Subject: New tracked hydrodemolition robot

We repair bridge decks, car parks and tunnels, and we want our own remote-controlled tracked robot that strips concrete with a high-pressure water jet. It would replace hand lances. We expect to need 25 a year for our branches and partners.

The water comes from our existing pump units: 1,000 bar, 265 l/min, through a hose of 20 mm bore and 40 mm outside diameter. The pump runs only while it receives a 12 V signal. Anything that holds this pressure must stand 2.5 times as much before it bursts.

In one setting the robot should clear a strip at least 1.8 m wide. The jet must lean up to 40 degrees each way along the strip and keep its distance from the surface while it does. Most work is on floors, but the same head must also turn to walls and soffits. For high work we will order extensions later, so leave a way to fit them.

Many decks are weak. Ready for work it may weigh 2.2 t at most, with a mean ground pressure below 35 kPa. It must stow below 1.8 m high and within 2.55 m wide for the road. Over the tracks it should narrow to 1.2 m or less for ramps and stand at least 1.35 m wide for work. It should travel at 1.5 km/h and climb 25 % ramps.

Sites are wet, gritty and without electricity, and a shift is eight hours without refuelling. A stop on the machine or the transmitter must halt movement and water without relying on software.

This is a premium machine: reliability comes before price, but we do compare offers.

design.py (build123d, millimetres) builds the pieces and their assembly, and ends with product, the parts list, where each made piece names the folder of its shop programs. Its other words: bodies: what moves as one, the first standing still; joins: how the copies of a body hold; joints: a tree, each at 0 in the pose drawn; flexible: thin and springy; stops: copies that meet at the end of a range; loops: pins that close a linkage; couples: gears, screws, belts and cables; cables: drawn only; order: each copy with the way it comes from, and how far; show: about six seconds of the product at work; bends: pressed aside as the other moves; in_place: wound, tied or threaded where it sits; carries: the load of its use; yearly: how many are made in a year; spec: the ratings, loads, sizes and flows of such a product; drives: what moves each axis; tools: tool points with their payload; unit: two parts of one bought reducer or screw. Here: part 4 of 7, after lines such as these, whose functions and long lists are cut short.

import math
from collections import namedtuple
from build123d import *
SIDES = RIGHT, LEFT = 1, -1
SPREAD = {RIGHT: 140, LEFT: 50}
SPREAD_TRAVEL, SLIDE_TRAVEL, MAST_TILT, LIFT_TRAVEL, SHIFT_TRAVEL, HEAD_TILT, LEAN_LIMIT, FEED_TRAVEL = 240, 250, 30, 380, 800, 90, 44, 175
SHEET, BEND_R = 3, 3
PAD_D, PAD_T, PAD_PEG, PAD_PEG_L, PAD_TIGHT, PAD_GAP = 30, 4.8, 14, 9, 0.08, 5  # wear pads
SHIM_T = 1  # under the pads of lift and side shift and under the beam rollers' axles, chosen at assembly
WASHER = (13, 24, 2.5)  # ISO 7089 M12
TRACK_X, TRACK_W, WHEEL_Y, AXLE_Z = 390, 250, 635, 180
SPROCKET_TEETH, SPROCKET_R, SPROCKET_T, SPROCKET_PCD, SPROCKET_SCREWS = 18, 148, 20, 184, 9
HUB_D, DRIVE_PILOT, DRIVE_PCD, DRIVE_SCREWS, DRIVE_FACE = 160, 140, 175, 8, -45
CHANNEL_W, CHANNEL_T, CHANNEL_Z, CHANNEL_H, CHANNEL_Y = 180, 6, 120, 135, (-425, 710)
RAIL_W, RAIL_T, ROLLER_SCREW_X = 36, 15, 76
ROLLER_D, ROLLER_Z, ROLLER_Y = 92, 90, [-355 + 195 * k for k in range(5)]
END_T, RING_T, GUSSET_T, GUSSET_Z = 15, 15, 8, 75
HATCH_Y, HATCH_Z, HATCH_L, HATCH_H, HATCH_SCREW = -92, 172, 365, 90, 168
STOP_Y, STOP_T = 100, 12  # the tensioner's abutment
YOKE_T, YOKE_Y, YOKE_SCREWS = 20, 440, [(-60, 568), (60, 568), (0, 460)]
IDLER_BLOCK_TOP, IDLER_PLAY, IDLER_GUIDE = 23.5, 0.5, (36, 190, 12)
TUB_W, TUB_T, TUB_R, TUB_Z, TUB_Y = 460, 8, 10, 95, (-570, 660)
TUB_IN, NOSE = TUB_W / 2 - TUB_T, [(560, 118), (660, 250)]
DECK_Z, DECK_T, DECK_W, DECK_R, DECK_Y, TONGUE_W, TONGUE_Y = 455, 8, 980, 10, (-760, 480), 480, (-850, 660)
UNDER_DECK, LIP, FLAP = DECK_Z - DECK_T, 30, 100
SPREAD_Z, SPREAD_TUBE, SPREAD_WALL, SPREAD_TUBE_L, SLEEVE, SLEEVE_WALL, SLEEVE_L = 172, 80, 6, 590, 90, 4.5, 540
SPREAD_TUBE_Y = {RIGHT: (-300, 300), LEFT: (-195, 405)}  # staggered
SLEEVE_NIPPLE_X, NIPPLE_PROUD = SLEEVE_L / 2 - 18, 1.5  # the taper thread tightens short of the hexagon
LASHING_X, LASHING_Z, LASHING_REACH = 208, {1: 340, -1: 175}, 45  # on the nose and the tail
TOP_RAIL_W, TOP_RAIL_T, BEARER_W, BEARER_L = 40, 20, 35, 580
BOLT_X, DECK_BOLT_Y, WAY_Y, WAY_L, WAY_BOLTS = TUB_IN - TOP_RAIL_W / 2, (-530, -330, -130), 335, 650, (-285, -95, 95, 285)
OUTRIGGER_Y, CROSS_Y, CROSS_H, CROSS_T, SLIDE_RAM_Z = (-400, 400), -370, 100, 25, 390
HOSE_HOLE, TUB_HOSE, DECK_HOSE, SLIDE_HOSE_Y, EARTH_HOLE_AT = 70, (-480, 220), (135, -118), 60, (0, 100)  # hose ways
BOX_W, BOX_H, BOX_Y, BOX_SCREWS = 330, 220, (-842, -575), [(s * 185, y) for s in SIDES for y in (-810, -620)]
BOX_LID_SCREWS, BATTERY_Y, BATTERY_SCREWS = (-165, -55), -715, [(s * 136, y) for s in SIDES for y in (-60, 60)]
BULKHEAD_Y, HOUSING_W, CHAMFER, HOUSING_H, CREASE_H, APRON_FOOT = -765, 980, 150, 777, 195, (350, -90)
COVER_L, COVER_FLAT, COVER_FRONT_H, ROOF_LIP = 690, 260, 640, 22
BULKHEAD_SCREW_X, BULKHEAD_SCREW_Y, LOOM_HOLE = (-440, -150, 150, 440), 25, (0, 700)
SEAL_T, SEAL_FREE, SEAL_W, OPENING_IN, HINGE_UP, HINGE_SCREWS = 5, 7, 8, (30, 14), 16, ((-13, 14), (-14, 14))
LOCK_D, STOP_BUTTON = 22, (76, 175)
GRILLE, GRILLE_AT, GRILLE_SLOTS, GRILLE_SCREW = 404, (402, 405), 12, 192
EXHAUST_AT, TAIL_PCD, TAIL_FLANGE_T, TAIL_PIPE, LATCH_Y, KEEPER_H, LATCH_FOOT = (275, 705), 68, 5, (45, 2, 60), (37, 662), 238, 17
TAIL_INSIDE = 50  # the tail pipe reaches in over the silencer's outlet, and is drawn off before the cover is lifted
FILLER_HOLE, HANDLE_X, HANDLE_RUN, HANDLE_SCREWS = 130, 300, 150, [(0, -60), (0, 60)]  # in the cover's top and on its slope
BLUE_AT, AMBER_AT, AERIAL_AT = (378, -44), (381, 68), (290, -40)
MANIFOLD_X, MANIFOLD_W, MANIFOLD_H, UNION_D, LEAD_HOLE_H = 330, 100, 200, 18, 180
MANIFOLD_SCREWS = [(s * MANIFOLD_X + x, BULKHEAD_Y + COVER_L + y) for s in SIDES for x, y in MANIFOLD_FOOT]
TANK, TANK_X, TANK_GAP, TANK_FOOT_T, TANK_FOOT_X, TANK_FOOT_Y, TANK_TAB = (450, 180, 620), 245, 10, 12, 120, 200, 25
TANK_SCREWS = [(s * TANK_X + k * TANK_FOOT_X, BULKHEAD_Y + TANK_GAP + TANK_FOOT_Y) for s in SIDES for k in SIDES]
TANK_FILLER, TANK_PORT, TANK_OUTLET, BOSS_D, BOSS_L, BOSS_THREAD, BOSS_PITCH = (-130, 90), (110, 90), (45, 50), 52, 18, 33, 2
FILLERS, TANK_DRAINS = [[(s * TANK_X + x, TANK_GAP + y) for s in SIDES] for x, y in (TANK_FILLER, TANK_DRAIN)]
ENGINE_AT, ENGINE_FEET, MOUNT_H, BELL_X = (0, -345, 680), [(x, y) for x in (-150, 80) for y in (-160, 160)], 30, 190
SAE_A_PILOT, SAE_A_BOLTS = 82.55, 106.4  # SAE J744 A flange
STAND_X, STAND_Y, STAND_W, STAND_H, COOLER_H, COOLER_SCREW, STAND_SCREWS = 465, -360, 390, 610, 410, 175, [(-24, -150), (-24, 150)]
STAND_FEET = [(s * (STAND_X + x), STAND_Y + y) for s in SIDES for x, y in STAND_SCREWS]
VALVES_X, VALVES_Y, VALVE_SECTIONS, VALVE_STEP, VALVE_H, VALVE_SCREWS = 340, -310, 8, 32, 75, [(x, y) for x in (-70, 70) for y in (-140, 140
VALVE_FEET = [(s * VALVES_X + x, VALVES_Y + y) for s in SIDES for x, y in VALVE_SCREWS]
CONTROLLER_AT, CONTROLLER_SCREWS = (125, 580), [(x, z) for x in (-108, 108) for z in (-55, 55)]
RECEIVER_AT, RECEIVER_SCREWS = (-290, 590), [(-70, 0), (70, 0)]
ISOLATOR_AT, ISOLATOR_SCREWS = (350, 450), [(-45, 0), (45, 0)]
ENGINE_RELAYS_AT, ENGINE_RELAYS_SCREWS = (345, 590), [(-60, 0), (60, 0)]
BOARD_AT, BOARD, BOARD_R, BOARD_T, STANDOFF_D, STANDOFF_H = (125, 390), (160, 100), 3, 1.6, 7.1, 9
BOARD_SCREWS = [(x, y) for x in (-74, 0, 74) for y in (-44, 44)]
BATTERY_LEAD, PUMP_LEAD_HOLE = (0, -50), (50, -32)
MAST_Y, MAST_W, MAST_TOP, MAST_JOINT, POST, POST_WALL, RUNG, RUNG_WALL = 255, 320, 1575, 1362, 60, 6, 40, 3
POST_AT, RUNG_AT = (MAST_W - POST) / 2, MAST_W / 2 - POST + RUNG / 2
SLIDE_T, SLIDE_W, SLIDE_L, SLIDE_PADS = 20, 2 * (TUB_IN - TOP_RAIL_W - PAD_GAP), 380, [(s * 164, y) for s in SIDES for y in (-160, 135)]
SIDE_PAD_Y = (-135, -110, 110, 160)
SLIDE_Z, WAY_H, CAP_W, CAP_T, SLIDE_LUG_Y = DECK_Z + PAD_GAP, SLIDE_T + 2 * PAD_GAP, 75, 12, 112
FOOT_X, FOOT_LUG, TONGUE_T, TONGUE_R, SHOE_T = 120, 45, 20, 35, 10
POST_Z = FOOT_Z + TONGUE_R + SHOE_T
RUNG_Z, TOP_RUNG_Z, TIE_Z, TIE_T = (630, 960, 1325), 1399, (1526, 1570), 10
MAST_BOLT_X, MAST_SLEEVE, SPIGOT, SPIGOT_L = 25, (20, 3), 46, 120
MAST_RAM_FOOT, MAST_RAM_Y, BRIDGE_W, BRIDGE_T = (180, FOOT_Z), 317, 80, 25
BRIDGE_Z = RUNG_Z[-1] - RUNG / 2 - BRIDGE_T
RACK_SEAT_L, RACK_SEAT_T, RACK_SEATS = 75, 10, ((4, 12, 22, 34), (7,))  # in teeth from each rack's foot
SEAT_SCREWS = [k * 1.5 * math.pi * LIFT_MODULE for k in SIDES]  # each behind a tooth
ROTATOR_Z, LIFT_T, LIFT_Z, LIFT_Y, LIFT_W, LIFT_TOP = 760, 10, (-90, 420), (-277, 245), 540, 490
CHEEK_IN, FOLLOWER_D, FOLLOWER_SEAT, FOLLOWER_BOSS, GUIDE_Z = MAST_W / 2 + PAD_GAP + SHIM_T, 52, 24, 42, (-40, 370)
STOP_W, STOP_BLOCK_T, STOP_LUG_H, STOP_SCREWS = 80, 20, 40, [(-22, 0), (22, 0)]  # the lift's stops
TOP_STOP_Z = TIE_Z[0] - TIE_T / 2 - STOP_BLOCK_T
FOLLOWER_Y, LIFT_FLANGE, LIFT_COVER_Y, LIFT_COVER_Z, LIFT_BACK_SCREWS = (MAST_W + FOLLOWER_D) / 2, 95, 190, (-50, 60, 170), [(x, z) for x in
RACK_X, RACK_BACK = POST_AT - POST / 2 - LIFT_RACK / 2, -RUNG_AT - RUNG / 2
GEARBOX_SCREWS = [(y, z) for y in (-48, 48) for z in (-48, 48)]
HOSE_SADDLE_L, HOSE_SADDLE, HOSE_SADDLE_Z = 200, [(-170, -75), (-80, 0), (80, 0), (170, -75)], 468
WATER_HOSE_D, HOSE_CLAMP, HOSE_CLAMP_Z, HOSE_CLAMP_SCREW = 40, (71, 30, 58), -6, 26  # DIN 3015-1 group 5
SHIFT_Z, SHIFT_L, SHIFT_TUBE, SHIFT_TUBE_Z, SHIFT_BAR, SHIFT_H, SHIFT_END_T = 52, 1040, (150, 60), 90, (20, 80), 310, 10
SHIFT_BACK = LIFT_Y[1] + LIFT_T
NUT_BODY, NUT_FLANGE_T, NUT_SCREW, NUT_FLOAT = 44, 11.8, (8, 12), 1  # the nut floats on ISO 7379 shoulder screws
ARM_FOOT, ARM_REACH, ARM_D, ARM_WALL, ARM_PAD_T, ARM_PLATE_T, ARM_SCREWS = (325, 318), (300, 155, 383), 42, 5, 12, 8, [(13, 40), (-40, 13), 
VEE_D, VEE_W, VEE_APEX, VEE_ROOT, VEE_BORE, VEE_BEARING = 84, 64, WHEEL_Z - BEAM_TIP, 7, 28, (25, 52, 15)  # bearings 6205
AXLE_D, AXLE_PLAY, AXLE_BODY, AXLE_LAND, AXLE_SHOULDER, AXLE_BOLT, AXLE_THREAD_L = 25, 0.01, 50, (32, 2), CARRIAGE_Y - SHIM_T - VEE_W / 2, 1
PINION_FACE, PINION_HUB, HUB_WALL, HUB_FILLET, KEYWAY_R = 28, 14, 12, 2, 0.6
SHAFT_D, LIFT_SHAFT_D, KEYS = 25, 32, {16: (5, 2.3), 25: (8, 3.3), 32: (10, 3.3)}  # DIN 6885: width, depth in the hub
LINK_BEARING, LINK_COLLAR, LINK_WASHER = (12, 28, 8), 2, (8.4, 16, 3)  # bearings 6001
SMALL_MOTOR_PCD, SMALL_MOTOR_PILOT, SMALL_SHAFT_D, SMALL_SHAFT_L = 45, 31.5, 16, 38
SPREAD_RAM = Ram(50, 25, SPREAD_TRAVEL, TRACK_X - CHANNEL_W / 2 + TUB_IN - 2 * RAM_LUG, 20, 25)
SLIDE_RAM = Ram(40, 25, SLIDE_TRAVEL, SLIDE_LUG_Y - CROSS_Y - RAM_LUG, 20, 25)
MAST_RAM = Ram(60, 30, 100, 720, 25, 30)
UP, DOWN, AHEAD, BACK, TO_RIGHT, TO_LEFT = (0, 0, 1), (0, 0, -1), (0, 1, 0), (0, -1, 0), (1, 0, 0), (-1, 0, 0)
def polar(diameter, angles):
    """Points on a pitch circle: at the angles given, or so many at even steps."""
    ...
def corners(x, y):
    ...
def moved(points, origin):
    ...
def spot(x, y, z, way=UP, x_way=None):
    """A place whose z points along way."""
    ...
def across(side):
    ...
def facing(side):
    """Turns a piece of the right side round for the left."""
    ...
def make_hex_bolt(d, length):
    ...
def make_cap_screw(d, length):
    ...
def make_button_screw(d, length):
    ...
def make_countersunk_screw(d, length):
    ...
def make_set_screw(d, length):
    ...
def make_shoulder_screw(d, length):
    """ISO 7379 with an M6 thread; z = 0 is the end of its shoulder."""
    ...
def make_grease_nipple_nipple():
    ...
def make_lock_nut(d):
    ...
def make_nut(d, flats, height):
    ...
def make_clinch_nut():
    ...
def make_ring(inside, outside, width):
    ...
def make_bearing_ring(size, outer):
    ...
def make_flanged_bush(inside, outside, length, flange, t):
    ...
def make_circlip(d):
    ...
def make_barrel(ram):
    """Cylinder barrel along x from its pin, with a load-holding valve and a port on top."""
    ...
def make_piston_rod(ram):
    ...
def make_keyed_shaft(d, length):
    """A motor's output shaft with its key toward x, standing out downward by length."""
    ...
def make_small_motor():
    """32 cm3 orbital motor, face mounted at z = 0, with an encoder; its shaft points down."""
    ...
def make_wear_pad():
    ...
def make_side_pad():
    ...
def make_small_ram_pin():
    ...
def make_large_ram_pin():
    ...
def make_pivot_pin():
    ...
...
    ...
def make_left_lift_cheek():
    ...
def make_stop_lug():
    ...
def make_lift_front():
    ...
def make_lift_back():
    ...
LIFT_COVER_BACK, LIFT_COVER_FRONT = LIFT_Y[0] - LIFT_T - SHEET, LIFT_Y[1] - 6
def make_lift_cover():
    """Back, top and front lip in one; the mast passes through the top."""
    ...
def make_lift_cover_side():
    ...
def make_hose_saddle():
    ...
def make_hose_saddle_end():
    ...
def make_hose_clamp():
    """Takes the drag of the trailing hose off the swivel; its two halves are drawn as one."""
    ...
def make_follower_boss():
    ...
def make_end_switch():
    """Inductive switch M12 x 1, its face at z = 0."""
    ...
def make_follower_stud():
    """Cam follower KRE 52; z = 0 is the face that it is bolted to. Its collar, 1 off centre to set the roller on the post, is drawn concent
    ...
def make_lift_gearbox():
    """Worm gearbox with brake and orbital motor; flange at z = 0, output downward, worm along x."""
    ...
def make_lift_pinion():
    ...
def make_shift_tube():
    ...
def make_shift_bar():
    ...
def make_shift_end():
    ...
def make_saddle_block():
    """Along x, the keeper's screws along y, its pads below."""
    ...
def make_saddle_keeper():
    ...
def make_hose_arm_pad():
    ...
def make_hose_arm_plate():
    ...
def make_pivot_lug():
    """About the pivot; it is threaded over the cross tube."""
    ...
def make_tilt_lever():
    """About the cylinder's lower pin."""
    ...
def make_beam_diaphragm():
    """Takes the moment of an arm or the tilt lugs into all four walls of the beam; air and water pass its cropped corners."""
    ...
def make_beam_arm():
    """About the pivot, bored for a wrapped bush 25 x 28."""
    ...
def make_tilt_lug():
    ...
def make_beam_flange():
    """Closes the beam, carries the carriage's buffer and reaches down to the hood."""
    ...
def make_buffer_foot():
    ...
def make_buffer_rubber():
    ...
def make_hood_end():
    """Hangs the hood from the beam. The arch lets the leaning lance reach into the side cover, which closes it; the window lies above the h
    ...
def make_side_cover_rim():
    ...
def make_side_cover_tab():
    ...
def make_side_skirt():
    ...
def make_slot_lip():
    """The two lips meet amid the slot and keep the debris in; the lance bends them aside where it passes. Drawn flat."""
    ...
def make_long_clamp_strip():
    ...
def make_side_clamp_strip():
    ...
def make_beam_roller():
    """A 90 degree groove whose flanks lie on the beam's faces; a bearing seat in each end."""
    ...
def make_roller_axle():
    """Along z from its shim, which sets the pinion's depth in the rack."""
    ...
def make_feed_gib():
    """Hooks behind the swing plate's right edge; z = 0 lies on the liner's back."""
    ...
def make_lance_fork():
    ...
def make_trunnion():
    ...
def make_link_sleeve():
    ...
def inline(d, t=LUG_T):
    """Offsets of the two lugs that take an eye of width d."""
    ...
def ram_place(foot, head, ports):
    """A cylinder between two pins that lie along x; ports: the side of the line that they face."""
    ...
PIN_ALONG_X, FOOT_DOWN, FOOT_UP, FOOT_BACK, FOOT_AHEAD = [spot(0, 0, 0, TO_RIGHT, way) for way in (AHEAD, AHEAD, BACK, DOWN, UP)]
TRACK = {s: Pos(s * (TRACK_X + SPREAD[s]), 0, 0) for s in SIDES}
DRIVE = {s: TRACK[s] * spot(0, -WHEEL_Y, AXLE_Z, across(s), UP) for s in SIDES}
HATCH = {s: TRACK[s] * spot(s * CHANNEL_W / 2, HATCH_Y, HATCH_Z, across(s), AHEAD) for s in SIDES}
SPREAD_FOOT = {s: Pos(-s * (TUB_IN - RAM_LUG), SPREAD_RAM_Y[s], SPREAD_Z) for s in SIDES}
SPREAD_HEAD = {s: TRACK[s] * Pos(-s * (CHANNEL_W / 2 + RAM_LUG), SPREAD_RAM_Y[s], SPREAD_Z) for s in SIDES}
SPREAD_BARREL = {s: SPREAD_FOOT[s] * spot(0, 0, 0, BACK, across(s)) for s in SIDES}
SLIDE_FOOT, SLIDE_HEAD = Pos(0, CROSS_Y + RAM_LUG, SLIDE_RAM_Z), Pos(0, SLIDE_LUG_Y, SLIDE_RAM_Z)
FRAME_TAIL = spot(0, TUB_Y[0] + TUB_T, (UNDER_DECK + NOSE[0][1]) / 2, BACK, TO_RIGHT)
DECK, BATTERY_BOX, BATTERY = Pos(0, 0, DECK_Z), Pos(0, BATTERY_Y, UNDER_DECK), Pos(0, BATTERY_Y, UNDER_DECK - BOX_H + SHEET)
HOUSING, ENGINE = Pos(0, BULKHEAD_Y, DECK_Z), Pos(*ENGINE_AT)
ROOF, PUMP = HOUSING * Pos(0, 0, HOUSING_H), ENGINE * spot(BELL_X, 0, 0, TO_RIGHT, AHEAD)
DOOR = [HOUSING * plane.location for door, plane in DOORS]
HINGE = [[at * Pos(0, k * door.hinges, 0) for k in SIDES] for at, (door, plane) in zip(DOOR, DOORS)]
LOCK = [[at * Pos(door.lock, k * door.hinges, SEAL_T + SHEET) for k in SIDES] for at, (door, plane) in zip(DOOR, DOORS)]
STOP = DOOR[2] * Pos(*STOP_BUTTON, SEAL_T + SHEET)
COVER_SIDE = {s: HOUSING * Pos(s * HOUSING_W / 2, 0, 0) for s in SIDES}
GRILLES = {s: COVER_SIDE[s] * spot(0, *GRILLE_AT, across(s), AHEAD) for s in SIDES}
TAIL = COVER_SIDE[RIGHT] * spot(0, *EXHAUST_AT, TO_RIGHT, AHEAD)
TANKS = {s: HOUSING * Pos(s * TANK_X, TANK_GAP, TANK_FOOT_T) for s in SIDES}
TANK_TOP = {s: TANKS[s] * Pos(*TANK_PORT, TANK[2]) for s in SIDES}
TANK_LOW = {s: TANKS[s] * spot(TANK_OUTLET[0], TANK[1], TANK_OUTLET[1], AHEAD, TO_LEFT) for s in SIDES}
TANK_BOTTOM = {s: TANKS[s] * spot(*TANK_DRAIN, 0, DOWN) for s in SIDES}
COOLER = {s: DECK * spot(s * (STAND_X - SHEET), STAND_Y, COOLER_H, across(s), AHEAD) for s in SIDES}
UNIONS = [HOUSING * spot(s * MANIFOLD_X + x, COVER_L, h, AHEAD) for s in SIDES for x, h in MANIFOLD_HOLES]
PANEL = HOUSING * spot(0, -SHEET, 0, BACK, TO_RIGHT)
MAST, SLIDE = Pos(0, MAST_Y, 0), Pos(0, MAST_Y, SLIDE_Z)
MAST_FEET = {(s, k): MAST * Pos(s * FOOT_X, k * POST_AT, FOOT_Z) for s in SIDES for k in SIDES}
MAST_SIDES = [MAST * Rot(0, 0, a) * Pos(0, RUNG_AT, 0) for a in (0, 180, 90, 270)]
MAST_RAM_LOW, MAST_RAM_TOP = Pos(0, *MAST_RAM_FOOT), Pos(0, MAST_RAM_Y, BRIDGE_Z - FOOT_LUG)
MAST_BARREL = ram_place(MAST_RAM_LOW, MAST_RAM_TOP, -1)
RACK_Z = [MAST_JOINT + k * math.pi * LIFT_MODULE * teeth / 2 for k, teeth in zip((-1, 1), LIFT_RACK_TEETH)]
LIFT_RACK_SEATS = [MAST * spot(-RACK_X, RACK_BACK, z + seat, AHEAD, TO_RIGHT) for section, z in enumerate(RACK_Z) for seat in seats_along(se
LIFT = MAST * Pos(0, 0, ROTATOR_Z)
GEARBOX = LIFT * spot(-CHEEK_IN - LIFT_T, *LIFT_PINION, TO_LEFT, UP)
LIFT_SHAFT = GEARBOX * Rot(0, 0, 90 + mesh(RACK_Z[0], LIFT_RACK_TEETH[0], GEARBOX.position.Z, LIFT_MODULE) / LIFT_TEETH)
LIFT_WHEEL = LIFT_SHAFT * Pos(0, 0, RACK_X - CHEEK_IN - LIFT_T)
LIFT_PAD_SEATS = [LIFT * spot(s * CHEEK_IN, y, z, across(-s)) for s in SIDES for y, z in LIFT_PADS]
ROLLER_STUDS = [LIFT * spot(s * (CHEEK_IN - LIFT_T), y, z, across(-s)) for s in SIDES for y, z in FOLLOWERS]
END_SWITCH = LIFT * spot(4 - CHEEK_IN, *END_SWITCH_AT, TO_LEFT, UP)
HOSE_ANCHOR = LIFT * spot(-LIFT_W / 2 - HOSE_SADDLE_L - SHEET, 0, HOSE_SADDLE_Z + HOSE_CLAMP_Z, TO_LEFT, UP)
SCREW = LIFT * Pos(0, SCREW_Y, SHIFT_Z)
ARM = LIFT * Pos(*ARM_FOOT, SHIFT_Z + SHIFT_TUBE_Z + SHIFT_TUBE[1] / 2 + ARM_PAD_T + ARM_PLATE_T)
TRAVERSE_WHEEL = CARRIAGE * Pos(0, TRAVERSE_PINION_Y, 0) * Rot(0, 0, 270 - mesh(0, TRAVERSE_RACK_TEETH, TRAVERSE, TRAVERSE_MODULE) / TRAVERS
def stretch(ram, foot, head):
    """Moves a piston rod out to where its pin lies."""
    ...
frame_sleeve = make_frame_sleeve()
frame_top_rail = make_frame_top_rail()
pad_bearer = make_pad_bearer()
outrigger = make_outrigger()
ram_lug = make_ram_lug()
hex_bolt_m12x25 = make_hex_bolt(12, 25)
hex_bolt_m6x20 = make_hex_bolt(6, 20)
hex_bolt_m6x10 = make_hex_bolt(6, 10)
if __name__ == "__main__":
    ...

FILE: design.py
    hex_bolt_m6x12 = make_hex_bolt(6, 12)
    button_screw_m6x10 = make_button_screw(6, 10)
    roller_rail = make_roller_rail()
    track_end_plate = make_track_end_plate()
    drive_ring = make_drive_ring()
    drive_gusset = make_drive_gusset()
    tensioner_stop = make_tensioner_stop()
    spread_tube = make_spread_tube()
    track_hatch = make_track_hatch()
    travel_motor = make_travel_motor()
    travel_hub = make_travel_hub()
    cap_screw_m10x30 = make_cap_screw(10, 30)
    sprocket = make_sprocket()
    cap_screw_m10x35 = make_cap_screw(10, 35)
    roller_shaft = make_roller_shaft()
    track_roller = make_track_roller()
    hex_bolt_m10x40 = make_hex_bolt(10, 40)
    idler_axle = make_idler_axle()
    idler = make_idler()
    idler_yoke = make_idler_yoke()
    track_tensioner = make_track_tensioner()
    hex_bolt_m12x35 = make_hex_bolt(12, 35)
    thin_nut_m20 = make_nut(20, 30, 10)
    idler_guide = make_idler_guide()
    lashing_lug = make_lashing_lug()
    grease_nipple = make_grease_nipple_nipple()
    rubber_track = make_rubber_track()
    spread_cylinder_barrel = make_barrel(SPREAD_RAM)
    spread_cylinder_rod = make_piston_rod(SPREAD_RAM)
    corner_facet = make_corner_facet()
    hex_bolt_m8x12 = make_hex_bolt(8, 12)
    corner_door_seal = make_corner_door_seal()
    hinge_base = make_hinge_base()
    hinge_leaf = make_hinge_leaf()
    button_screw_m6x20 = make_button_screw(6, 20)
    clinch_nut = make_clinch_nut()
    lock_body = make_lock_body()
    lock_wing = make_lock_wing()
    lock_nut = make_nut(LOCK_D, 27, 4)
    lock_cam = make_lock_cam()
    grille = make_grille()
    button_screw_m6x12 = make_button_screw(6, 12)
    cover_latch = make_cover_latch()
    latch_keeper = make_latch_keeper()
    button_screw_m6x16 = make_button_screw(6, 16)
    beacon_base = make_beacon_base()
    beacon_lens = make_beacon_lens()
    lock_nut_m12 = make_lock_nut(12)
    mount_foot = make_mount_plate(True)
    mount_rubber = make_mount_rubber()
    mount_head = make_mount_plate(False)
    hex_bolt_m10x20 = make_hex_bolt(10, 20)
    tank_back = make_tank_back()
    tank_front = make_tank_front()
    tank_foot = make_tank_foot()
    tank_spacer = make_tank_spacer()
    tank_boss = make_tank_boss()
    filler_neck = make_filler_neck()
    drain_plug = make_drain_plug()
    filler_cover = make_filler_cover()
    cover_handle = make_cover_handle()
    hex_bolt_m8x20 = make_hex_bolt(8, 20)
    cooler_stand = make_cooler_stand()
    valve_bank = make_valve_bank()
    cap_screw_m8x16 = make_cap_screw(8, 16)
    manifold_plate = make_manifold_plate()
    bulkhead_union = make_union()
    union_nut = make_nut(UNION_D, 24, 6)
    standoff = make_ring(4, STANDOFF_D, SHEET + STANDOFF_H)
    cap_screw_m4x8 = make_cap_screw(4, 8)
    hose_grommet = make_grommet(HOSE_HOLE, DECK_T)
    lead_grommet = make_grommet(25, SHEET)
    slide_way = make_slide_way()
    slide_cap = make_slide_cap()
    hex_bolt_m12x70 = make_hex_bolt(12, 70)
    slide_lug = make_slide_lug()
    mast_rest = make_mast_rest()
    mast_lug = make_mast_lug()
    wear_pad = make_wear_pad()
    side_pad = make_side_pad()
    mast_post = make_mast_post()
    mast_shoe = make_mast_shoe()
    mast_tongue = make_mast_tongue()
    mast_spigot = make_mast_spigot()
    mast_rung = make_mast_rung()
    mast_joint_rung = make_mast_joint_rung()
    mast_sleeve = make_mast_sleeve()
    mast_top_post = make_mast_top_post()
    mast_tie = make_mast_tie()
    stop_tie = make_stop_tie()
    lift_stop = make_lift_stop()
    lift_rest = make_lift_rest()
    rack_seat = make_rack_seat()
    stop_lug = make_stop_lug()
    washer_m12 = make_ring(*WASHER)
    hex_bolt_m12x140 = make_hex_bolt(12, 140)
    pad_shim = make_ring(PAD_PEG + 1, PAD_D, SHIM_T)
    follower_boss = make_follower_boss()
    switch_nut = make_nut(12, 17, 4)
    guide_roller_stud = make_follower_stud()
    guide_roller = make_ring(30.1, FOLLOWER_D, 24)
    guide_roller_nut = make_nut(20, 30, 18)
    cap_screw_m10x20 = make_cap_screw(10, 20)
    set_screw_m8x12 = make_set_screw(8, 12)
    lift_cover_side = make_lift_cover_side()
    hose_saddle = make_hose_saddle()
    hose_saddle_end = make_hose_saddle_end()
    hex_bolt_m6x70 = make_hex_bolt(6, 70)
    lock_nut_m6 = make_lock_nut(6)
    shoulder_screw = make_shoulder_screw(*NUT_SCREW)
    set_screw_m6x8 = make_set_screw(6, 8)
    small_shaft = make_keyed_shaft(SMALL_SHAFT_D, SMALL_SHAFT_L)
    button_screw_m8x12 = make_button_screw(8, 12)
    shift_tube = make_shift_tube()
    shift_bar = make_shift_bar()
    shift_end = make_shift_end()
    small_motor = make_small_motor()
    cap_screw_m6x20 = make_cap_screw(6, 20)
    cap_screw_m6x25 = make_cap_screw(6, 25)
    cap_screw_m8x20 = make_cap_screw(8, 20)
    hose_arm_plate = make_hose_arm_plate()
    cap_screw_m8x18 = make_cap_screw(8, 18)
    saddle_block = make_saddle_block()
    saddle_keeper = make_saddle_keeper()
    hex_bolt_m12x65 = make_hex_bolt(12, 65)
    pivot_lug = make_pivot_lug()
    tilt_lever = make_tilt_lever()
    small_ram_pin = make_small_ram_pin()
    large_ram_pin = make_large_ram_pin()
    pivot_pin = make_pivot_pin()
    pivot_bush = make_ring(MAST_RAM.pin, 28.05, TONGUE_T)
    circlip_20 = make_circlip(20)
    circlip_25 = make_circlip(25)
    beam_diaphragm = make_beam_diaphragm()
    beam_arm = make_beam_arm()
    tilt_lug = make_tilt_lug()
    beam_flange = make_beam_flange()
    hood_end = make_hood_end()
    hex_bolt_m10x16 = make_hex_bolt(10, 16)
    side_cover_rim = make_side_cover_rim()
    side_cover_tab = make_side_cover_tab()
    side_skirt = make_side_skirt()
    long_clamp_strip = make_long_clamp_strip()
    side_clamp_strip = make_side_clamp_strip()
    slot_lip = make_slot_lip()
    cap_screw_m6x35 = make_cap_screw(6, 35)
    buffer_foot = make_buffer_foot()
    buffer_rubber = make_buffer_rubber()
    axle_shim = make_ring(AXLE_BOLT + 1, AXLE_BODY, SHIM_T)
    roller_axle = make_roller_axle()
    beam_roller = make_beam_roller()
    roller_bearing_inner_ring = make_bearing_ring(VEE_BEARING, False)
    roller_bearing_outer_ring = make_bearing_ring(VEE_BEARING, True)
    hex_bolt_m16x35 = make_hex_bolt(16, 35)
    cap_screw_m12x30 = make_cap_screw(12, 30)
    hex_bolt_m10x30 = make_hex_bolt(10, 30)
    countersunk_screw_m10x25 = make_countersunk_screw(10, 25)
    lance_fork = make_lance_fork()
    feed_gib = make_feed_gib()
    cap_screw_m8x25 = make_cap_screw(8, 25)
    link_bearing_inner_ring = make_bearing_ring(LINK_BEARING, False)
    link_bearing_outer_ring = make_bearing_ring(LINK_BEARING, True)
    link_sleeve = make_link_sleeve()
    link_washer = make_ring(*LINK_WASHER)
    button_screw_m8x25 = make_button_screw(8, 25)
    trunnion_bush = make_flanged_bush(20, 23.08, 11.5, 30, 1.5)
    trunnion = make_trunnion()
    hex_bolt_m12x30 = make_hex_bolt(12, 30)
    set_screw_m10x12 = make_set_screw(10, 12)

    assembly = Compound(children=[
        # Centre frame, deck and battery
        Pos(0, 0, TUB_Z) * make_centre_frame(),  # Centre frame-1
        *[Pos(0, y, SPREAD_Z) * facing(s) * PIN_ALONG_X * frame_sleeve for s in SIDES for y in SPREAD_TUBE_Y[s]],  # Frame sleeve
        *[Pos(s * SLEEVE_NIPPLE_X, y, SPREAD_Z + SLEEVE / 2 + NIPPLE_PROUD) * grease_nipple for s in SIDES for y in SPREAD_TUBE_Y[s]],  # Grease nipple
        Pos(0, TUB_Y[1], UNDER_DECK) * make_frame_nose(),  # Frame nose-1
        FRAME_TAIL * make_frame_tail(),  # Frame tail-1
        spot(0, CROSS_Y, UNDER_DECK - TOP_RAIL_T - CROSS_H / 2, BACK, TO_RIGHT) * make_frame_cross_plate(),  # Frame cross plate-1
        *[Pos(s * BOLT_X, sum(TUB_Y) / 2, UNDER_DECK - TOP_RAIL_T) * frame_top_rail for s in SIDES],  # Frame top rail
        *[Pos(s * (TUB_IN - TOP_RAIL_W - BEARER_W / 2), TUB_Y[1] - TUB_T - BEARER_L / 2, UNDER_DECK - TOP_RAIL_T) * pad_bearer for s in SIDES],  # Pad bearer
        *[Pos(s * TUB_W / 2, y, UNDER_DECK) * facing(s) * outrigger for s in SIDES for y in OUTRIGGER_Y],  # Outrigger
        *[Pos(s * LASHING_X, y + k * LASHING_REACH, LASHING_Z[k]) * foot * lashing_lug for k, y, foot in ((1, TUB_Y[1], FOOT_BACK), (-1, TUB_Y[0], FOOT_AHEAD)) for s in SIDES],  # Lashing lug
        *[SPREAD_FOOT[s] * Pos(0, 0, z) * Rot(0, 0, -90 * s) * ram_lug for s in SIDES for z in inline(SPREAD_RAM.eye)],  # Ram lug
        *[SLIDE_FOOT * Pos(x, 0, 0) * FOOT_BACK * ram_lug for x in inline(SLIDE_RAM.eye)],  # Ram lug
        DECK * make_deck(),  # Deck-1
        *[DECK * Pos(s * BOLT_X, y, 0) * hex_bolt_m12x25 for s in SIDES for y in DECK_BOLT_Y],  # Deck bolt, thread lock
        BATTERY_BOX * make_battery_box(),  # Battery box-1
        Pos(0, BOX_Y[0], UNDER_DECK) * make_battery_box_lid(),  # Battery box lid-1
        BATTERY * make_battery(),  # Battery-1
        *[spot(x, y, UNDER_DECK - SHEET, DOWN) * hex_bolt_m6x20 for x, y in BOX_SCREWS[::2]],  # Cabinet floor screw
        *[spot(x, y, UNDER_DECK - SHEET, DOWN) * hex_bolt_m6x10 for x, y in BOX_SCREWS[1::2]],  # Battery box screw, thread lock
        *[BATTERY * Pos(x, y, 5) * hex_bolt_m6x12 for x, y in BATTERY_SCREWS],  # Battery screw, thread lock
        *[spot(s * (BOX_W / 2 + SHEET), BOX_Y[0] + 17, UNDER_DECK + z, across(s)) * button_screw_m6x10 for s in SIDES for z in BOX_LID_SCREWS],  # Battery lid screw, thread lock
        # Tracks
        TRACK[RIGHT] * Pos(0, 0, CHANNEL_Z) * make_right_track_channel(),  # Right track channel-1
        TRACK[LEFT] * Pos(0, 0, CHANNEL_Z) * make_left_track_channel(),  # Left track channel-1
        *[TRACK[s] * Pos(k * ROLLER_SCREW_X, sum(CHANNEL_Y) / 2, CHANNEL_Z - RAIL_T) * roller_rail for s in SIDES for k in SIDES],  # Roller rail
        *[TRACK[s] * Pos(k * (CHANNEL_W / 2 - CHANNEL_T - IDLER_GUIDE[0] / 2), CHANNEL_Y[1] - IDLER_GUIDE[1] / 2, AXLE_Z + IDLER_BLOCK_TOP + IDLER_PLAY) * idler_guide for s in SIDES for k in SIDES],  # Idler guide
        *[TRACK[s] * spot(0, CHANNEL_Y[0], AXLE_Z, BACK, TO_RIGHT) * track_end_plate for s in SIDES],  # Track end plate
        *[TRACK[s] * Pos(s * (DRIVE_FACE - RING_T / 2), -WHEEL_Y, AXLE_Z) * PIN_ALONG_X * drive_ring for s in SIDES],  # Drive ring
        *[TRACK[s] * spot(s * DRIVE_FACE, CHANNEL_Y[0] - END_T, AXLE_Z + k * GUSSET_Z, (0, 0, s), BACK) * drive_gusset for s in SIDES for k in SIDES],  # Drive gusset
        *[TRACK[s] * Pos(0, STOP_Y, CHANNEL_Z) * tensioner_stop for s in SIDES],  # Tensioner stop
        *[TRACK[s] * Pos(-s * (CHANNEL_W + SPREAD_TUBE_L) / 2, y, SPREAD_Z) * PIN_ALONG_X * spread_tube for s in SIDES for y in SPREAD_TUBE_Y[s]],  # Spread tube
        *[SPREAD_HEAD[s] * Pos(0, 0, z) * Rot(0, 0, 90 * s) * ram_lug for s in SIDES for z in inline(SPREAD_RAM.eye)],  # Ram lug
        *[HATCH[s] * track_hatch for s in SIDES],  # Track hatch
        *[HATCH[s] * Pos(k * HATCH_SCREW, 0, SHEET) * hex_bolt_m6x10 for s in SIDES for k in SIDES],  # Hatch screw, thread lock
        *[DRIVE[s] * travel_motor for s in SIDES],  # Travel motor
        *[DRIVE[s] * travel_hub for s in SIDES],  # Travel hub
        *[DRIVE[s] * spot(x, y, DRIVE_FACE - RING_T, DOWN) * cap_screw_m10x30 for s in SIDES for x, y in polar(DRIVE_PCD, DRIVE_SCREWS)],  # Drive screw, thread lock
        *[DRIVE[s] * sprocket for s in SIDES],  # Sprocket
        *[DRIVE[s] * Pos(x, y, SPROCKET_T / 2) * cap_screw_m10x35 for s in SIDES for x, y in polar(SPROCKET_PCD, SPROCKET_SCREWS)],  # Sprocket screw, thread lock
        *[TRACK[s] * Pos(0, y, ROLLER_Z) * roller_shaft for s in SIDES for y in ROLLER_Y],  # Roller shaft
        *[TRACK[s] * Pos(0, y, ROLLER_Z) * track_roller for s in SIDES for y in ROLLER_Y],  # Track roller
        *[TRACK[s] * spot(k * ROLLER_SCREW_X, y, ROLLER_Z - 12, DOWN) * hex_bolt_m10x40 for s in SIDES for y in ROLLER_Y for k in SIDES],  # Roller screw, thread lock
        *[TRACK[s] * Pos(0, WHEEL_Y, AXLE_Z) * idler_axle for s in SIDES],  # Idler axle
        *[TRACK[s] * Pos(0, WHEEL_Y, AXLE_Z) * idler for s in SIDES],  # Idler
        *[TRACK[s] * Pos(0, YOKE_Y, AXLE_Z) * idler_yoke for s in SIDES],  # Idler yoke
        *[TRACK[s] * Pos(0, STOP_Y, AXLE_Z) * track_tensioner for s in SIDES],  # Track tensioner
        *[TRACK[s] * Pos(x, y, AXLE_Z + YOKE_T / 2) * hex_bolt_m12x35 for s in SIDES for x, y in YOKE_SCREWS],  # Yoke screw, thread lock
        *[TRACK[s] * spot(0, STOP_Y - STOP_T, AXLE_Z, BACK) * thin_nut_m20 for s in SIDES],  # Tensioner nut
        *[TRACK[s] * Pos(0, 0, AXLE_Z) * rubber_track for s in SIDES],  # Rubber track
        *[SPREAD_BARREL[s] * spread_cylinder_barrel for s in SIDES],  # Spread cylinder barrel
        *[SPREAD_BARREL[s] * Pos(SPREAD[s], 0, 0) * spread_cylinder_rod for s in SIDES],  # Spread cylinder rod
        # Housing
        HOUSING * make_bulkhead(),  # Bulkhead-1
        HOUSING * make_cabinet_floor(),  # Cabinet floor-1
        HOUSING * make_rear_wall(),  # Rear wall-1
        HOUSING * apron_plane().location * make_rear_apron(),  # Rear apron-1
        *[HOUSING * facet_plane(s).location * corner_facet for s in SIDES],  # Corner facet
        *[HOUSING * Pos(x, BULKHEAD_SCREW_Y, SHEET) * hex_bolt_m8x12 for x in BULKHEAD_SCREW_X],  # Bulkhead screw, thread lock
        ROOF * make_roof(),  # Roof-1
        *[HOUSING * plane.location * Pos(0, 0, SHEET) * button_screw_m6x10 for plane in ROOF_SCREWS],  # Roof screw, thread lock
        DOOR[0] * make_rear_door(),  # Rear door-1
        DOOR[1] * make_right_corner_door(),  # Right corner door-1
        DOOR[2] * make_left_corner_door(),  # Left corner door-1
        DOOR[0] * make_rear_door_seal(),  # Rear door seal-1
        *[DOOR[n] * corner_door_seal for n in (1, 2)],  # Corner door seal
        *[at * hinge_base for n in range(3) for at in HINGE[n]],  # Hinge base
        *[at * hinge_leaf for n in range(3) for at in HINGE[n]],  # Hinge leaf
        *[at * Pos(HINGE_SCREWS[0][0], y, 13) * button_screw_m6x20 for n in range(3) for at in HINGE[n] for y in HINGE_SCREWS[1]],  # Hinge screw
        *[at * Pos(HINGE_SCREWS[0][1], y, SEAL_T + SHEET + 13) * button_screw_m6x20 for n in range(3) for at in HINGE[n] for y in HINGE_SCREWS[1]],  # Hinge screw
        *[at * spot(HINGE_SCREWS[0][0], y, -SHEET, DOWN) * clinch_nut for n in range(3) for at in HINGE[n] for y in HINGE_SCREWS[1]],  # Clinch nut
        *[at * spot(HINGE_SCREWS[0][1], y, SEAL_T, DOWN) * clinch_nut for n in range(3) for at in HINGE[n] for y in HINGE_SCREWS[1]],  # Clinch nut
        *[PANEL * Pos(x, z, 0) * clinch_nut for x, z in TANK_TAB_SCREWS],  # Clinch nut
        *[HOUSING * plane.location * spot(0, 0, -SHEET, DOWN) * clinch_nut for plane in ROOF_SCREWS],  # Clinch nut

        *[DECK * Pos(x, y, SHEET) * clinch_nut for x, y in BOX_SCREWS[::2]],  # Clinch nut
        *[BATTERY * spot(x, y, -SHEET, DOWN) * clinch_nut for x, y in BATTERY_SCREWS],  # Clinch nut
        *[spot(s * (BOX_W / 2 - SHEET), BOX_Y[0] + 17, UNDER_DECK + z, across(-s)) * clinch_nut for s in SIDES for z in BOX_LID_SCREWS],  # Clinch nut
        *[GRILLES[s] * spot(x, y, -SHEET, DOWN) * clinch_nut for s in SIDES for x, y in corners(GRILLE_SCREW, GRILLE_SCREW)],  # Clinch nut
        *[COVER_SIDE[s] * spot(-s * SHEET, y, KEEPER_H, across(-s)) * clinch_nut for s in SIDES for y in LATCH_Y],  # Clinch nut
        *[TAIL * spot(x, y, -SHEET, DOWN) * clinch_nut for x, y in TAIL_SCREWS],  # Clinch nut
        *[HOUSING * spot(x, 0, z, AHEAD) * clinch_nut for x, z in CABINET_SCREWS],  # Clinch nut
        *[at * lock_body for n in range(3) for at in LOCK[n]],  # Lock body
        *[at * lock_wing for n in range(3) for at in LOCK[n]],  # Lock wing
        *[at * Pos(0, 0, -SHEET - 4) * lock_nut for n in range(3) for at in LOCK[n]],  # Lock nut
        *[at * lock_cam for n in range(3) for at in LOCK[n]],  # Lock cam
        STOP * make_stop_button(),  # Stop button-1
        STOP * Pos(0, 0, -SHEET - 4) * lock_nut,  # Lock nut-7
        STOP * make_stop_contacts(),  # Stop contacts-1
        HOUSING * make_engine_cover(),  # Engine cover-1
        COVER_SIDE[RIGHT] * Pos(-SHEET / 2, 0, 0) * make_right_cover_side(),  # Right cover side-1
        COVER_SIDE[LEFT] * Pos(SHEET / 2, 0, 0) * make_left_cover_side(),  # Left cover side-1
        *[GRILLES[s] * grille for s in SIDES],  # Grille
        *[GRILLES[s] * Pos(x, y, SHEET) * button_screw_m6x10 for s in SIDES for x, y in corners(GRILLE_SCREW, GRILLE_SCREW)],  # Grille screw, thread lock
        TAIL * make_tail_flange(),  # Tail flange-1
        TAIL * Pos(0, 0, -TAIL_INSIDE) * make_tail_pipe(),  # Tail pipe-1
        *[TAIL * Pos(x, y, TAIL_FLANGE_T) * button_screw_m6x12 for x, y in TAIL_SCREWS],  # Tail screw
        *[HOUSING * Pos(x, y, HOUSING_H - SHEET) * filler_cover for x, y in FILLERS],  # Filler cover
        *[HOUSING * at * cover_handle for at in HANDLE_SEATS],  # Cover handle
        *[HOUSING * at * spot(x, y, -SHEET, DOWN) * button_screw_m8x12 for at in HANDLE_SEATS for x, y in HANDLE_SCREWS],  # Handle screw, thread lock
        *[COVER_SIDE[s] * Pos(0, y, 0) * facing(s) * cover_latch for s in SIDES for y in LATCH_Y],  # Cover latch
        *[COVER_SIDE[s] * Pos(0, y, 0) * facing(s) * latch_keeper for s in SIDES for y in LATCH_Y],  # Latch keeper
        *[DECK * on_lip(s, BULKHEAD_Y + y, LATCH_FOOT) * Pos(0, 0, 8) * button_screw_m6x16 for s in SIDES for y in LATCH_Y],  # Latch screw
        *[COVER_SIDE[s] * spot(s * 3, y, KEEPER_H, across(s)) * button_screw_m6x10 for s in SIDES for y in LATCH_Y],  # Keeper screw, thread lock
        ROOF * make_beacon_plate(),  # Beacon plate-1
        ROOF * Pos(*BLUE_AT, SHEET) * beacon_base,  # Blue beacon base-1
        ROOF * Pos(*BLUE_AT, SHEET) * beacon_lens,  # Blue beacon lens-1
        ROOF * Pos(*AMBER_AT, 0) * beacon_base,  # Amber beacon base-1
        ROOF * Pos(*AMBER_AT, 0) * beacon_lens,  # Amber beacon lens-1
        ROOF * Pos(*AERIAL_AT, SHEET) * make_aerial(),  # Aerial-1
        *[ROOF * spot(*at, -SHEET, DOWN) * lock_nut_m12 for at in (BLUE_AT, AMBER_AT, AERIAL_AT)],  # Roof nut
        # Engine room and cabinet
        *[DECK * Pos(x, y, 0) * mount_foot for x, y in moved(ENGINE_FEET, ENGINE_AT)],  # Mount foot
        *[DECK * Pos(x, y, 0) * mount_rubber for x, y in moved(ENGINE_FEET, ENGINE_AT)],  # Mount rubber
        *[DECK * Pos(x, y, MOUNT_H - 2.5) * mount_head for x, y in moved(ENGINE_FEET, ENGINE_AT)],  # Mount head
        ENGINE * make_engine(),  # Engine-1
        ENGINE * spot(-272, -15, 185, TO_LEFT) * make_engine_fan(),  # Engine fan-1
        ENGINE * make_silencer(),  # Silencer-1
        ENGINE * make_silencer_jacket(),  # Silencer jacket-1
        ENGINE * make_air_cleaner(),  # Air cleaner-1
        ENGINE * make_starter(),  # Starter-1
        ENGINE * make_alternator(),  # Alternator-1
        *[DECK * Pos(x, y, MOUNT_H + 12) * hex_bolt_m10x20 for x, y in moved(ENGINE_FEET, ENGINE_AT)],  # Engine screw, thread lock
        PUMP * make_pump(),  # Pump-1
        *[PUMP * Pos(x, y, 14) * cap_screw_m10x30 for x, y in polar(SAE_A_BOLTS, 2)],  # Pump screw, thread lock
        *[TANKS[s] * tank_back for s in SIDES],  # Tank back
        *[TANKS[s] * tank_front for s in SIDES],  # Tank front
        *[TANKS[s] * Pos(k * TANK_FOOT_X, TANK_FOOT_Y - 72, -TANK_FOOT_T) * tank_foot for s in SIDES for k in SIDES],  # Tank foot
        *[TANKS[s] * spot(0, 0, TANK[2] + TANK_TAB, BACK, TO_RIGHT) * tank_spacer for s in SIDES],  # Tank spacer
        *[at[s] * tank_boss for s in SIDES for at in (TANK_TOP, TANK_LOW)],  # Tank boss
        *[TANK_BOTTOM[s] * tank_boss for s in SIDES],  # Tank boss
        *[TANK_BOTTOM[s] * Pos(0, 0, BOSS_L) * drain_plug for s in SIDES],  # Drain plug
        *[TANKS[s] * Pos(*TANK_FILLER, TANK[2]) * filler_neck for s in SIDES],  # Filler neck
        TANK_TOP[RIGHT] * Pos(0, 0, BOSS_L) * tank_fitting(76, 100, dip=430),  # Return filter-1
        TANK_TOP[LEFT] * Pos(0, 0, BOSS_L) * tank_fitting(40, 45, dip=600),  # Fuel sender-1
        TANK_LOW[RIGHT] * Pos(0, 0, BOSS_L) * tank_fitting(40, 56, 40),  # Suction elbow-1
        TANK_LOW[LEFT] * Pos(0, 0, BOSS_L) * tank_fitting(36, 45),  # Fuel outlet-1
        *[DECK * Pos(x, y, TANK_FOOT_T) * hex_bolt_m8x20 for x, y in TANK_SCREWS],  # Tank foot screw
        *[TANKS[s] * spot(k * TANK_FOOT_X, SHEET, TANK[2] + TANK_TAB, AHEAD) * hex_bolt_m6x20 for s in SIDES for k in SIDES],  # Tank tab screw
        *[DECK * Pos(s * STAND_X, STAND_Y, 0) * facing(s) * cooler_stand for s in SIDES],  # Cooler stand
        COOLER[RIGHT] * make_cooler(True),  # Oil cooler-1
        COOLER[LEFT] * make_cooler(False),  # Radiator-1
        *[COOLER[s] * Pos(x, y, SHEET) * hex_bolt_m8x12 for s in SIDES for x, y in corners(COOLER_SCREW, COOLER_SCREW)],  # Cooler screw, thread lock
        *[DECK * Pos(x, y, SHEET) * hex_bolt_m8x12 for x, y in STAND_FEET],  # Stand screw, thread lock
        *[DECK * Pos(s * VALVES_X, VALVES_Y, 0) * valve_bank for s in SIDES],  # Valve bank
        *[DECK * Pos(x, y, 8) * cap_screw_m8x16 for x, y in VALVE_FEET],  # Valve screw
        *[HOUSING * Pos(s * MANIFOLD_X, COVER_L, 0) * manifold_plate for s in SIDES],  # Manifold plate
        *[at * bulkhead_union for at in UNIONS],  # Bulkhead union
        *[at * Pos(0, 0, -SHEET - 6) * union_nut for at in UNIONS],  # Union nut
        *[DECK * Pos(x, y, SHEET) * hex_bolt_m8x12 for x, y in MANIFOLD_SCREWS],  # Manifold screw, thread lock
        PANEL * Pos(*CONTROLLER_AT, 0) * electrics_box(190, 140, 50, CONTROLLER_SCREWS, 4),  # Controller-1
        PANEL * Pos(*RECEIVER_AT, 0) * electrics_box(120, 90, 40, RECEIVER_SCREWS, 2),  # Radio receiver-1
        PANEL * Pos(*ISOLATOR_AT, 0) * electrics_box(70, 70, 55, ISOLATOR_SCREWS, 2),  # Battery isolator-1
        PANEL * Pos(*ENGINE_RELAYS_AT, 0) * electrics_box(100, 90, 45, ENGINE_RELAYS_SCREWS, 3),  # Engine relay box-1
        *[PANEL * Pos(x, z, 9) * button_screw_m6x16 for x, z in CABINET_SCREWS],  # Cabinet screw, thread lock
        *[PANEL * Pos(x, y, -SHEET) * standoff for x, y in moved(BOARD_SCREWS, BOARD_AT)],  # Standoff
        PANEL * Pos(*BOARD_AT, STANDOFF_H) * make_relay_board(),  # Relay board-1
        *[PANEL * Pos(x, y, STANDOFF_H + BOARD_T) * cap_screw_m4x8 for x, y in moved(BOARD_SCREWS, BOARD_AT)],  # Board screw, thread lock
        HOUSING * spot(LOOM_HOLE[0], 0, LOOM_HOLE[1], BACK) * make_grommet(50, SHEET),  # Loom grommet-1
        HOUSING * Pos(*BATTERY_LEAD, -DECK_T) * make_grommet(30, DECK_T + SHEET),  # Battery lead grommet-1
        *[spot(s * TUB_IN, *TUB_HOSE, across(s)) * hose_grommet for s in SIDES],  # Hose grommet
        *[Pos(s * DECK_HOSE[0], DECK_HOSE[1], UNDER_DECK) * hose_grommet for s in SIDES],  # Hose grommet
        SLIDE * Pos(0, SLIDE_HOSE_Y, 0) * make_grommet(HOSE_HOLE, SLIDE_T),  # Slide grommet-1
        FRAME_TAIL * Pos(*EARTH_HOLE_AT, 0) * make_grommet(50, TUB_T),  # Earth lead grommet-1
        *[HOUSING * spot(s * MANIFOLD_X, COVER_L - SHEET, LEAD_HOLE_H, AHEAD) * lead_grommet for s in SIDES],  # Lead grommet
        BATTERY_BOX * spot(-BOX_W / 2, *PUMP_LEAD_HOLE, TO_RIGHT) * lead_grommet,  # Lead grommet-3
        # Mast slide and mast
        *[DECK * Pos(s * BOLT_X, WAY_Y, 0) * slide_way for s in SIDES],  # Slide way
        *[DECK * Pos(s * (TUB_IN - CAP_W / 2), WAY_Y, WAY_H) * facing(s) * slide_cap for s in SIDES],  # Slide cap
        *[DECK * Pos(s * BOLT_X, WAY_Y + y, WAY_H + CAP_T) * hex_bolt_m12x70 for s in SIDES for y in WAY_BOLTS],  # Way bolt
        SLIDE * make_mast_slide(),  # Mast slide-1
        *[SLIDE_HEAD * Pos(x, 0, 0) * FOOT_UP * slide_lug for x in inline(SLIDE_RAM.eye)],  # Slide lug
        *[SLIDE * Pos(s * FOOT_X, -POST_AT, SLIDE_T) * mast_rest for s in SIDES],  # Mast rest
        *[MAST_FEET[s, 1] * Pos(x, 0, 0) * FOOT_DOWN * mast_lug for s in SIDES for x in inline(TONGUE_T)],  # Mast lug
        *[MAST_RAM_LOW * Pos(x, 0, 0) * FOOT_DOWN * mast_lug for x in inline(MAST_RAM.eye)],  # Mast lug
        *[SLIDE * spot(x, y, z, way) * wear_pad for z, way in ((0, DOWN), (SLIDE_T, UP)) for x, y in SLIDE_PADS],  # Wear pad
        *[SLIDE * spot(s * SLIDE_W / 2, y, SLIDE_T / 2, across(s)) * side_pad for s in SIDES for y in SIDE_PAD_Y],  # Side pad
        ram_place(SLIDE_FOOT, SLIDE_HEAD, -1) * make_barrel(SLIDE_RAM),  # Slide cylinder barrel-1
        ram_place(SLIDE_FOOT, SLIDE_HEAD, -1) * make_piston_rod(SLIDE_RAM),  # Slide cylinder rod-1
        *[MAST * Pos(x, y, (POST_Z + MAST_JOINT) / 2) * mast_post for x, y in corners(POST_AT, POST_AT)],  # Mast post
        *[MAST * Pos(s * POST_AT, k * POST_AT, POST_Z - SHOE_T) * facing(s) * mast_shoe for s in SIDES for k in SIDES],  # Mast shoe
        *[at * FOOT_UP * mast_tongue for at in MAST_FEET.values()],  # Mast tongue
        *[MAST * Pos(x, y + (POST - SPIGOT) / 2 - POST_WALL, MAST_JOINT) * mast_spigot for x, y in corners(POST_AT, POST_AT)],  # Mast spigot
        *[at * spot(0, 0, z, TO_RIGHT, UP) * mast_rung for z in RUNG_Z[:2] for at in MAST_SIDES],  # Mast rung
        *[at * spot(0, 0, z, TO_RIGHT, UP) * mast_rung for z in (RUNG_Z[2], TOP_RUNG_Z) for at in MAST_SIDES[2:]],  # Mast rung
        *[at * spot(0, 0, z, TO_RIGHT, UP) * mast_joint_rung for z in (RUNG_Z[2], TOP_RUNG_Z) for at in MAST_SIDES[:2]],  # Mast joint rung
        *[at * spot(s * MAST_BOLT_X, 0, MAST_JOINT, way) * mast_sleeve for way in (DOWN, UP) for at in MAST_SIDES[:2] for s in SIDES],  # Mast sleeve
        MAST * Pos(0, POST_AT - (POST + BRIDGE_W) / 2, BRIDGE_Z) * make_mast_bridge(),  # Mast bridge-1
        *[MAST_RAM_TOP * Pos(x, 0, 0) * FOOT_UP * mast_lug for x in inline(MAST_RAM.eye)],  # Mast lug
        MAST * spot(-RACK_X, RACK_BACK, RACK_Z[0], BACK, UP) * make_mast_rack(),  # Mast rack-1
        *[MAST * Pos(x, y, (MAST_JOINT + MAST_TOP) / 2) * mast_top_post for x, y in corners(POST_AT, POST_AT)],  # Mast top post
        *[at * Pos(0, 0, z - TIE_T / 2) * mast_tie for z, sides in zip(TIE_Z, (MAST_SIDES[:2], MAST_SIDES)) for at in sides],  # Mast tie
        *[at * Pos(0, 0, TIE_Z[0] - TIE_T / 2) * stop_tie for at in MAST_SIDES[2:]],  # Stop tie
        *[at * Pos(0, 0, TOP_STOP_Z) * lift_stop for at in MAST_SIDES[2:]],  # Lift stop
        *[at * spot(x, y, TOP_STOP_Z, DOWN) * hex_bolt_m10x30 for at in MAST_SIDES[2:] for x, y in STOP_SCREWS],  # Stop screw, thread lock
        *[at * Pos(0, 0, RUNG_Z[0] + RUNG / 2) * lift_rest for at in MAST_SIDES[2:]],  # Lift rest
        MAST * spot(-RACK_X, RACK_BACK, RACK_Z[1], BACK, UP) * make_mast_top_rack(),  # Mast top rack-1
        *[at * rack_seat for at in LIFT_RACK_SEATS],  # Rack seat
        *[at * Pos(0, y, RACK_SEAT_T) * cap_screw_m8x20 for at in LIFT_RACK_SEATS for y in SEAT_SCREWS],  # Seat screw, thread lock
        *[at * Pos(s * MAST_BOLT_X, 0, z) * washer_m12 for z in (RUNG_Z[2] - RUNG / 2 - WASHER[2], TOP_RUNG_Z + RUNG / 2) for at in MAST_SIDES[:2] for s in SIDES],  # Mast washer
        *[at * spot(s * MAST_BOLT_X, 0, RUNG_Z[2] - RUNG / 2 - WASHER[2], DOWN) * hex_bolt_m12x140 for at in MAST_SIDES[:2] for s in SIDES],  # Mast bolt
        *[at * Pos(s * MAST_BOLT_X, 0, TOP_RUNG_Z + RUNG / 2 + WASHER[2]) * lock_nut_m12 for at in MAST_SIDES[:2] for s in SIDES],  # Mast nut
        MAST_BARREL * make_barrel(MAST_RAM),  # Mast cylinder barrel-1
        MAST_BARREL * stretch(MAST_RAM, MAST_RAM_LOW, MAST_RAM_TOP) * make_piston_rod(MAST_RAM),  # Mast cylinder rod-1
        # Lift carriage and side shift
        LIFT * make_lift_front(),  # Lift front-1
        LIFT * Pos(CHEEK_IN + LIFT_T / 2, 0, 0) * make_right_lift_cheek(),  # Right lift cheek-1
        LIFT * Pos(-CHEEK_IN - LIFT_T / 2, 0, 0) * make_left_lift_cheek(),  # Left lift cheek-1
        LIFT * Pos(0, LIFT_Y[0], 0) * make_lift_back(),  # Lift back-1
        *[MAST * spot(s * CHEEK_IN, 0, TOP_STOP_Z - LIFT_TRAVEL - STOP_LUG_H / 2, across(-s), AHEAD) * stop_lug for s in (LEFT, RIGHT)],  # Stop lug
        *[at * Pos(0, 0, SHIM_T) * wear_pad for at in LIFT_PAD_SEATS],  # Wear pad
        *[at * pad_shim for at in LIFT_PAD_SEATS],  # Pad shim
        *[at * Pos(0, 0, -LIFT_T) * follower_boss for at in ROLLER_STUDS],  # Follower boss
        END_SWITCH * make_end_switch(),  # End switch-1
        *[END_SWITCH * Pos(0, 0, z) * switch_nut for z in (0, 4 + LIFT_T)],  # Switch nut
        *[at * guide_roller_stud for at in ROLLER_STUDS],  # Guide roller stud
        *[at * Pos(0, 0, 1) * guide_roller for at in ROLLER_STUDS],  # Guide roller
        *[at * spot(0, 0, -2 * LIFT_T, DOWN) * guide_roller_nut for at in ROLLER_STUDS],  # Guide roller nut
        GEARBOX * make_lift_gearbox(),  # Lift gearbox-1
        LIFT_SHAFT * make_keyed_shaft(LIFT_SHAFT_D, CHEEK_IN + LIFT_T - RACK_X + PINION_FACE / 2),  # Lift gearbox shaft-1
        *[GEARBOX * Pos(x, y, 10) * cap_screw_m10x20 for x, y in GEARBOX_SCREWS],  # Gearbox screw
        LIFT_WHEEL * make_lift_pinion(),  # Lift pinion-1
        *[at * spot(-d / 2 - HUB_WALL, 0, (PINION_FACE + PINION_HUB) / 2, TO_LEFT) * set_screw_m8x12 for at, d in ((LIFT_WHEEL, LIFT_SHAFT_D), (TRAVERSE_WHEEL, SHAFT_D))],  # Pinion set screw, thread lock
        LIFT * make_lift_cover(),  # Lift cover-1
        *[LIFT * Pos(s * (LIFT_W - SHEET) / 2, 0, 0) * lift_cover_side for s in SIDES],  # Lift cover side
        *[LIFT * Pos(s * (LIFT_W + HOSE_SADDLE_L) / 2, 0, HOSE_SADDLE_Z) * hose_saddle for s in SIDES],  # Hose saddle
        *[LIFT * Pos(s * (LIFT_W / 2 + HOSE_SADDLE_L + SHEET / 2), 0, HOSE_SADDLE_Z) * hose_saddle_end for s in SIDES],  # Hose saddle end
        HOSE_ANCHOR * make_hose_clamp(),  # Hose clamp-1
        *[HOSE_ANCHOR * Pos(k * HOSE_CLAMP_SCREW, 0, HOSE_CLAMP[2]) * hex_bolt_m6x70 for k in SIDES],  # Hose clamp screw
        *[HOSE_ANCHOR * spot(k * HOSE_CLAMP_SCREW, 0, -SHEET, DOWN) * lock_nut_m6 for k in SIDES],  # Hose clamp nut
        *[LIFT * spot(s * LIFT_W / 2, LIFT_COVER_Y, z, across(s)) * button_screw_m8x12 for s in SIDES for z in LIFT_COVER_Z],  # Lift cover screw, thread lock
        *[LIFT * spot(x, LIFT_COVER_BACK, z, BACK) * button_screw_m8x12 for x, z in LIFT_BACK_SCREWS],  # Lift cover screw, thread lock
        *[LIFT * Pos(0, SHIFT_BACK + SHIFT_TUBE[0] / 2, SHIFT_Z - k * SHIFT_TUBE_Z) * PIN_ALONG_X * shift_tube for k in SIDES],  # Shift tube
        ARM * Pos(0, 0, -ARM_PLATE_T - ARM_PAD_T) * make_hose_arm_pad(),  # Hose arm pad-1
        *[LIFT * spot(0, SHIFT_BACK + SHIFT_TUBE[0], SHIFT_Z + k * (SHIFT_H - SHIFT_BAR[1]) / 2, AHEAD, UP) * shift_bar for k in SIDES],  # Shift bar
        *[SCREW * Pos(s * (SHIFT_L + SHIFT_END_T) / 2, 0, 0) * shift_end for s in SIDES],  # Shift end
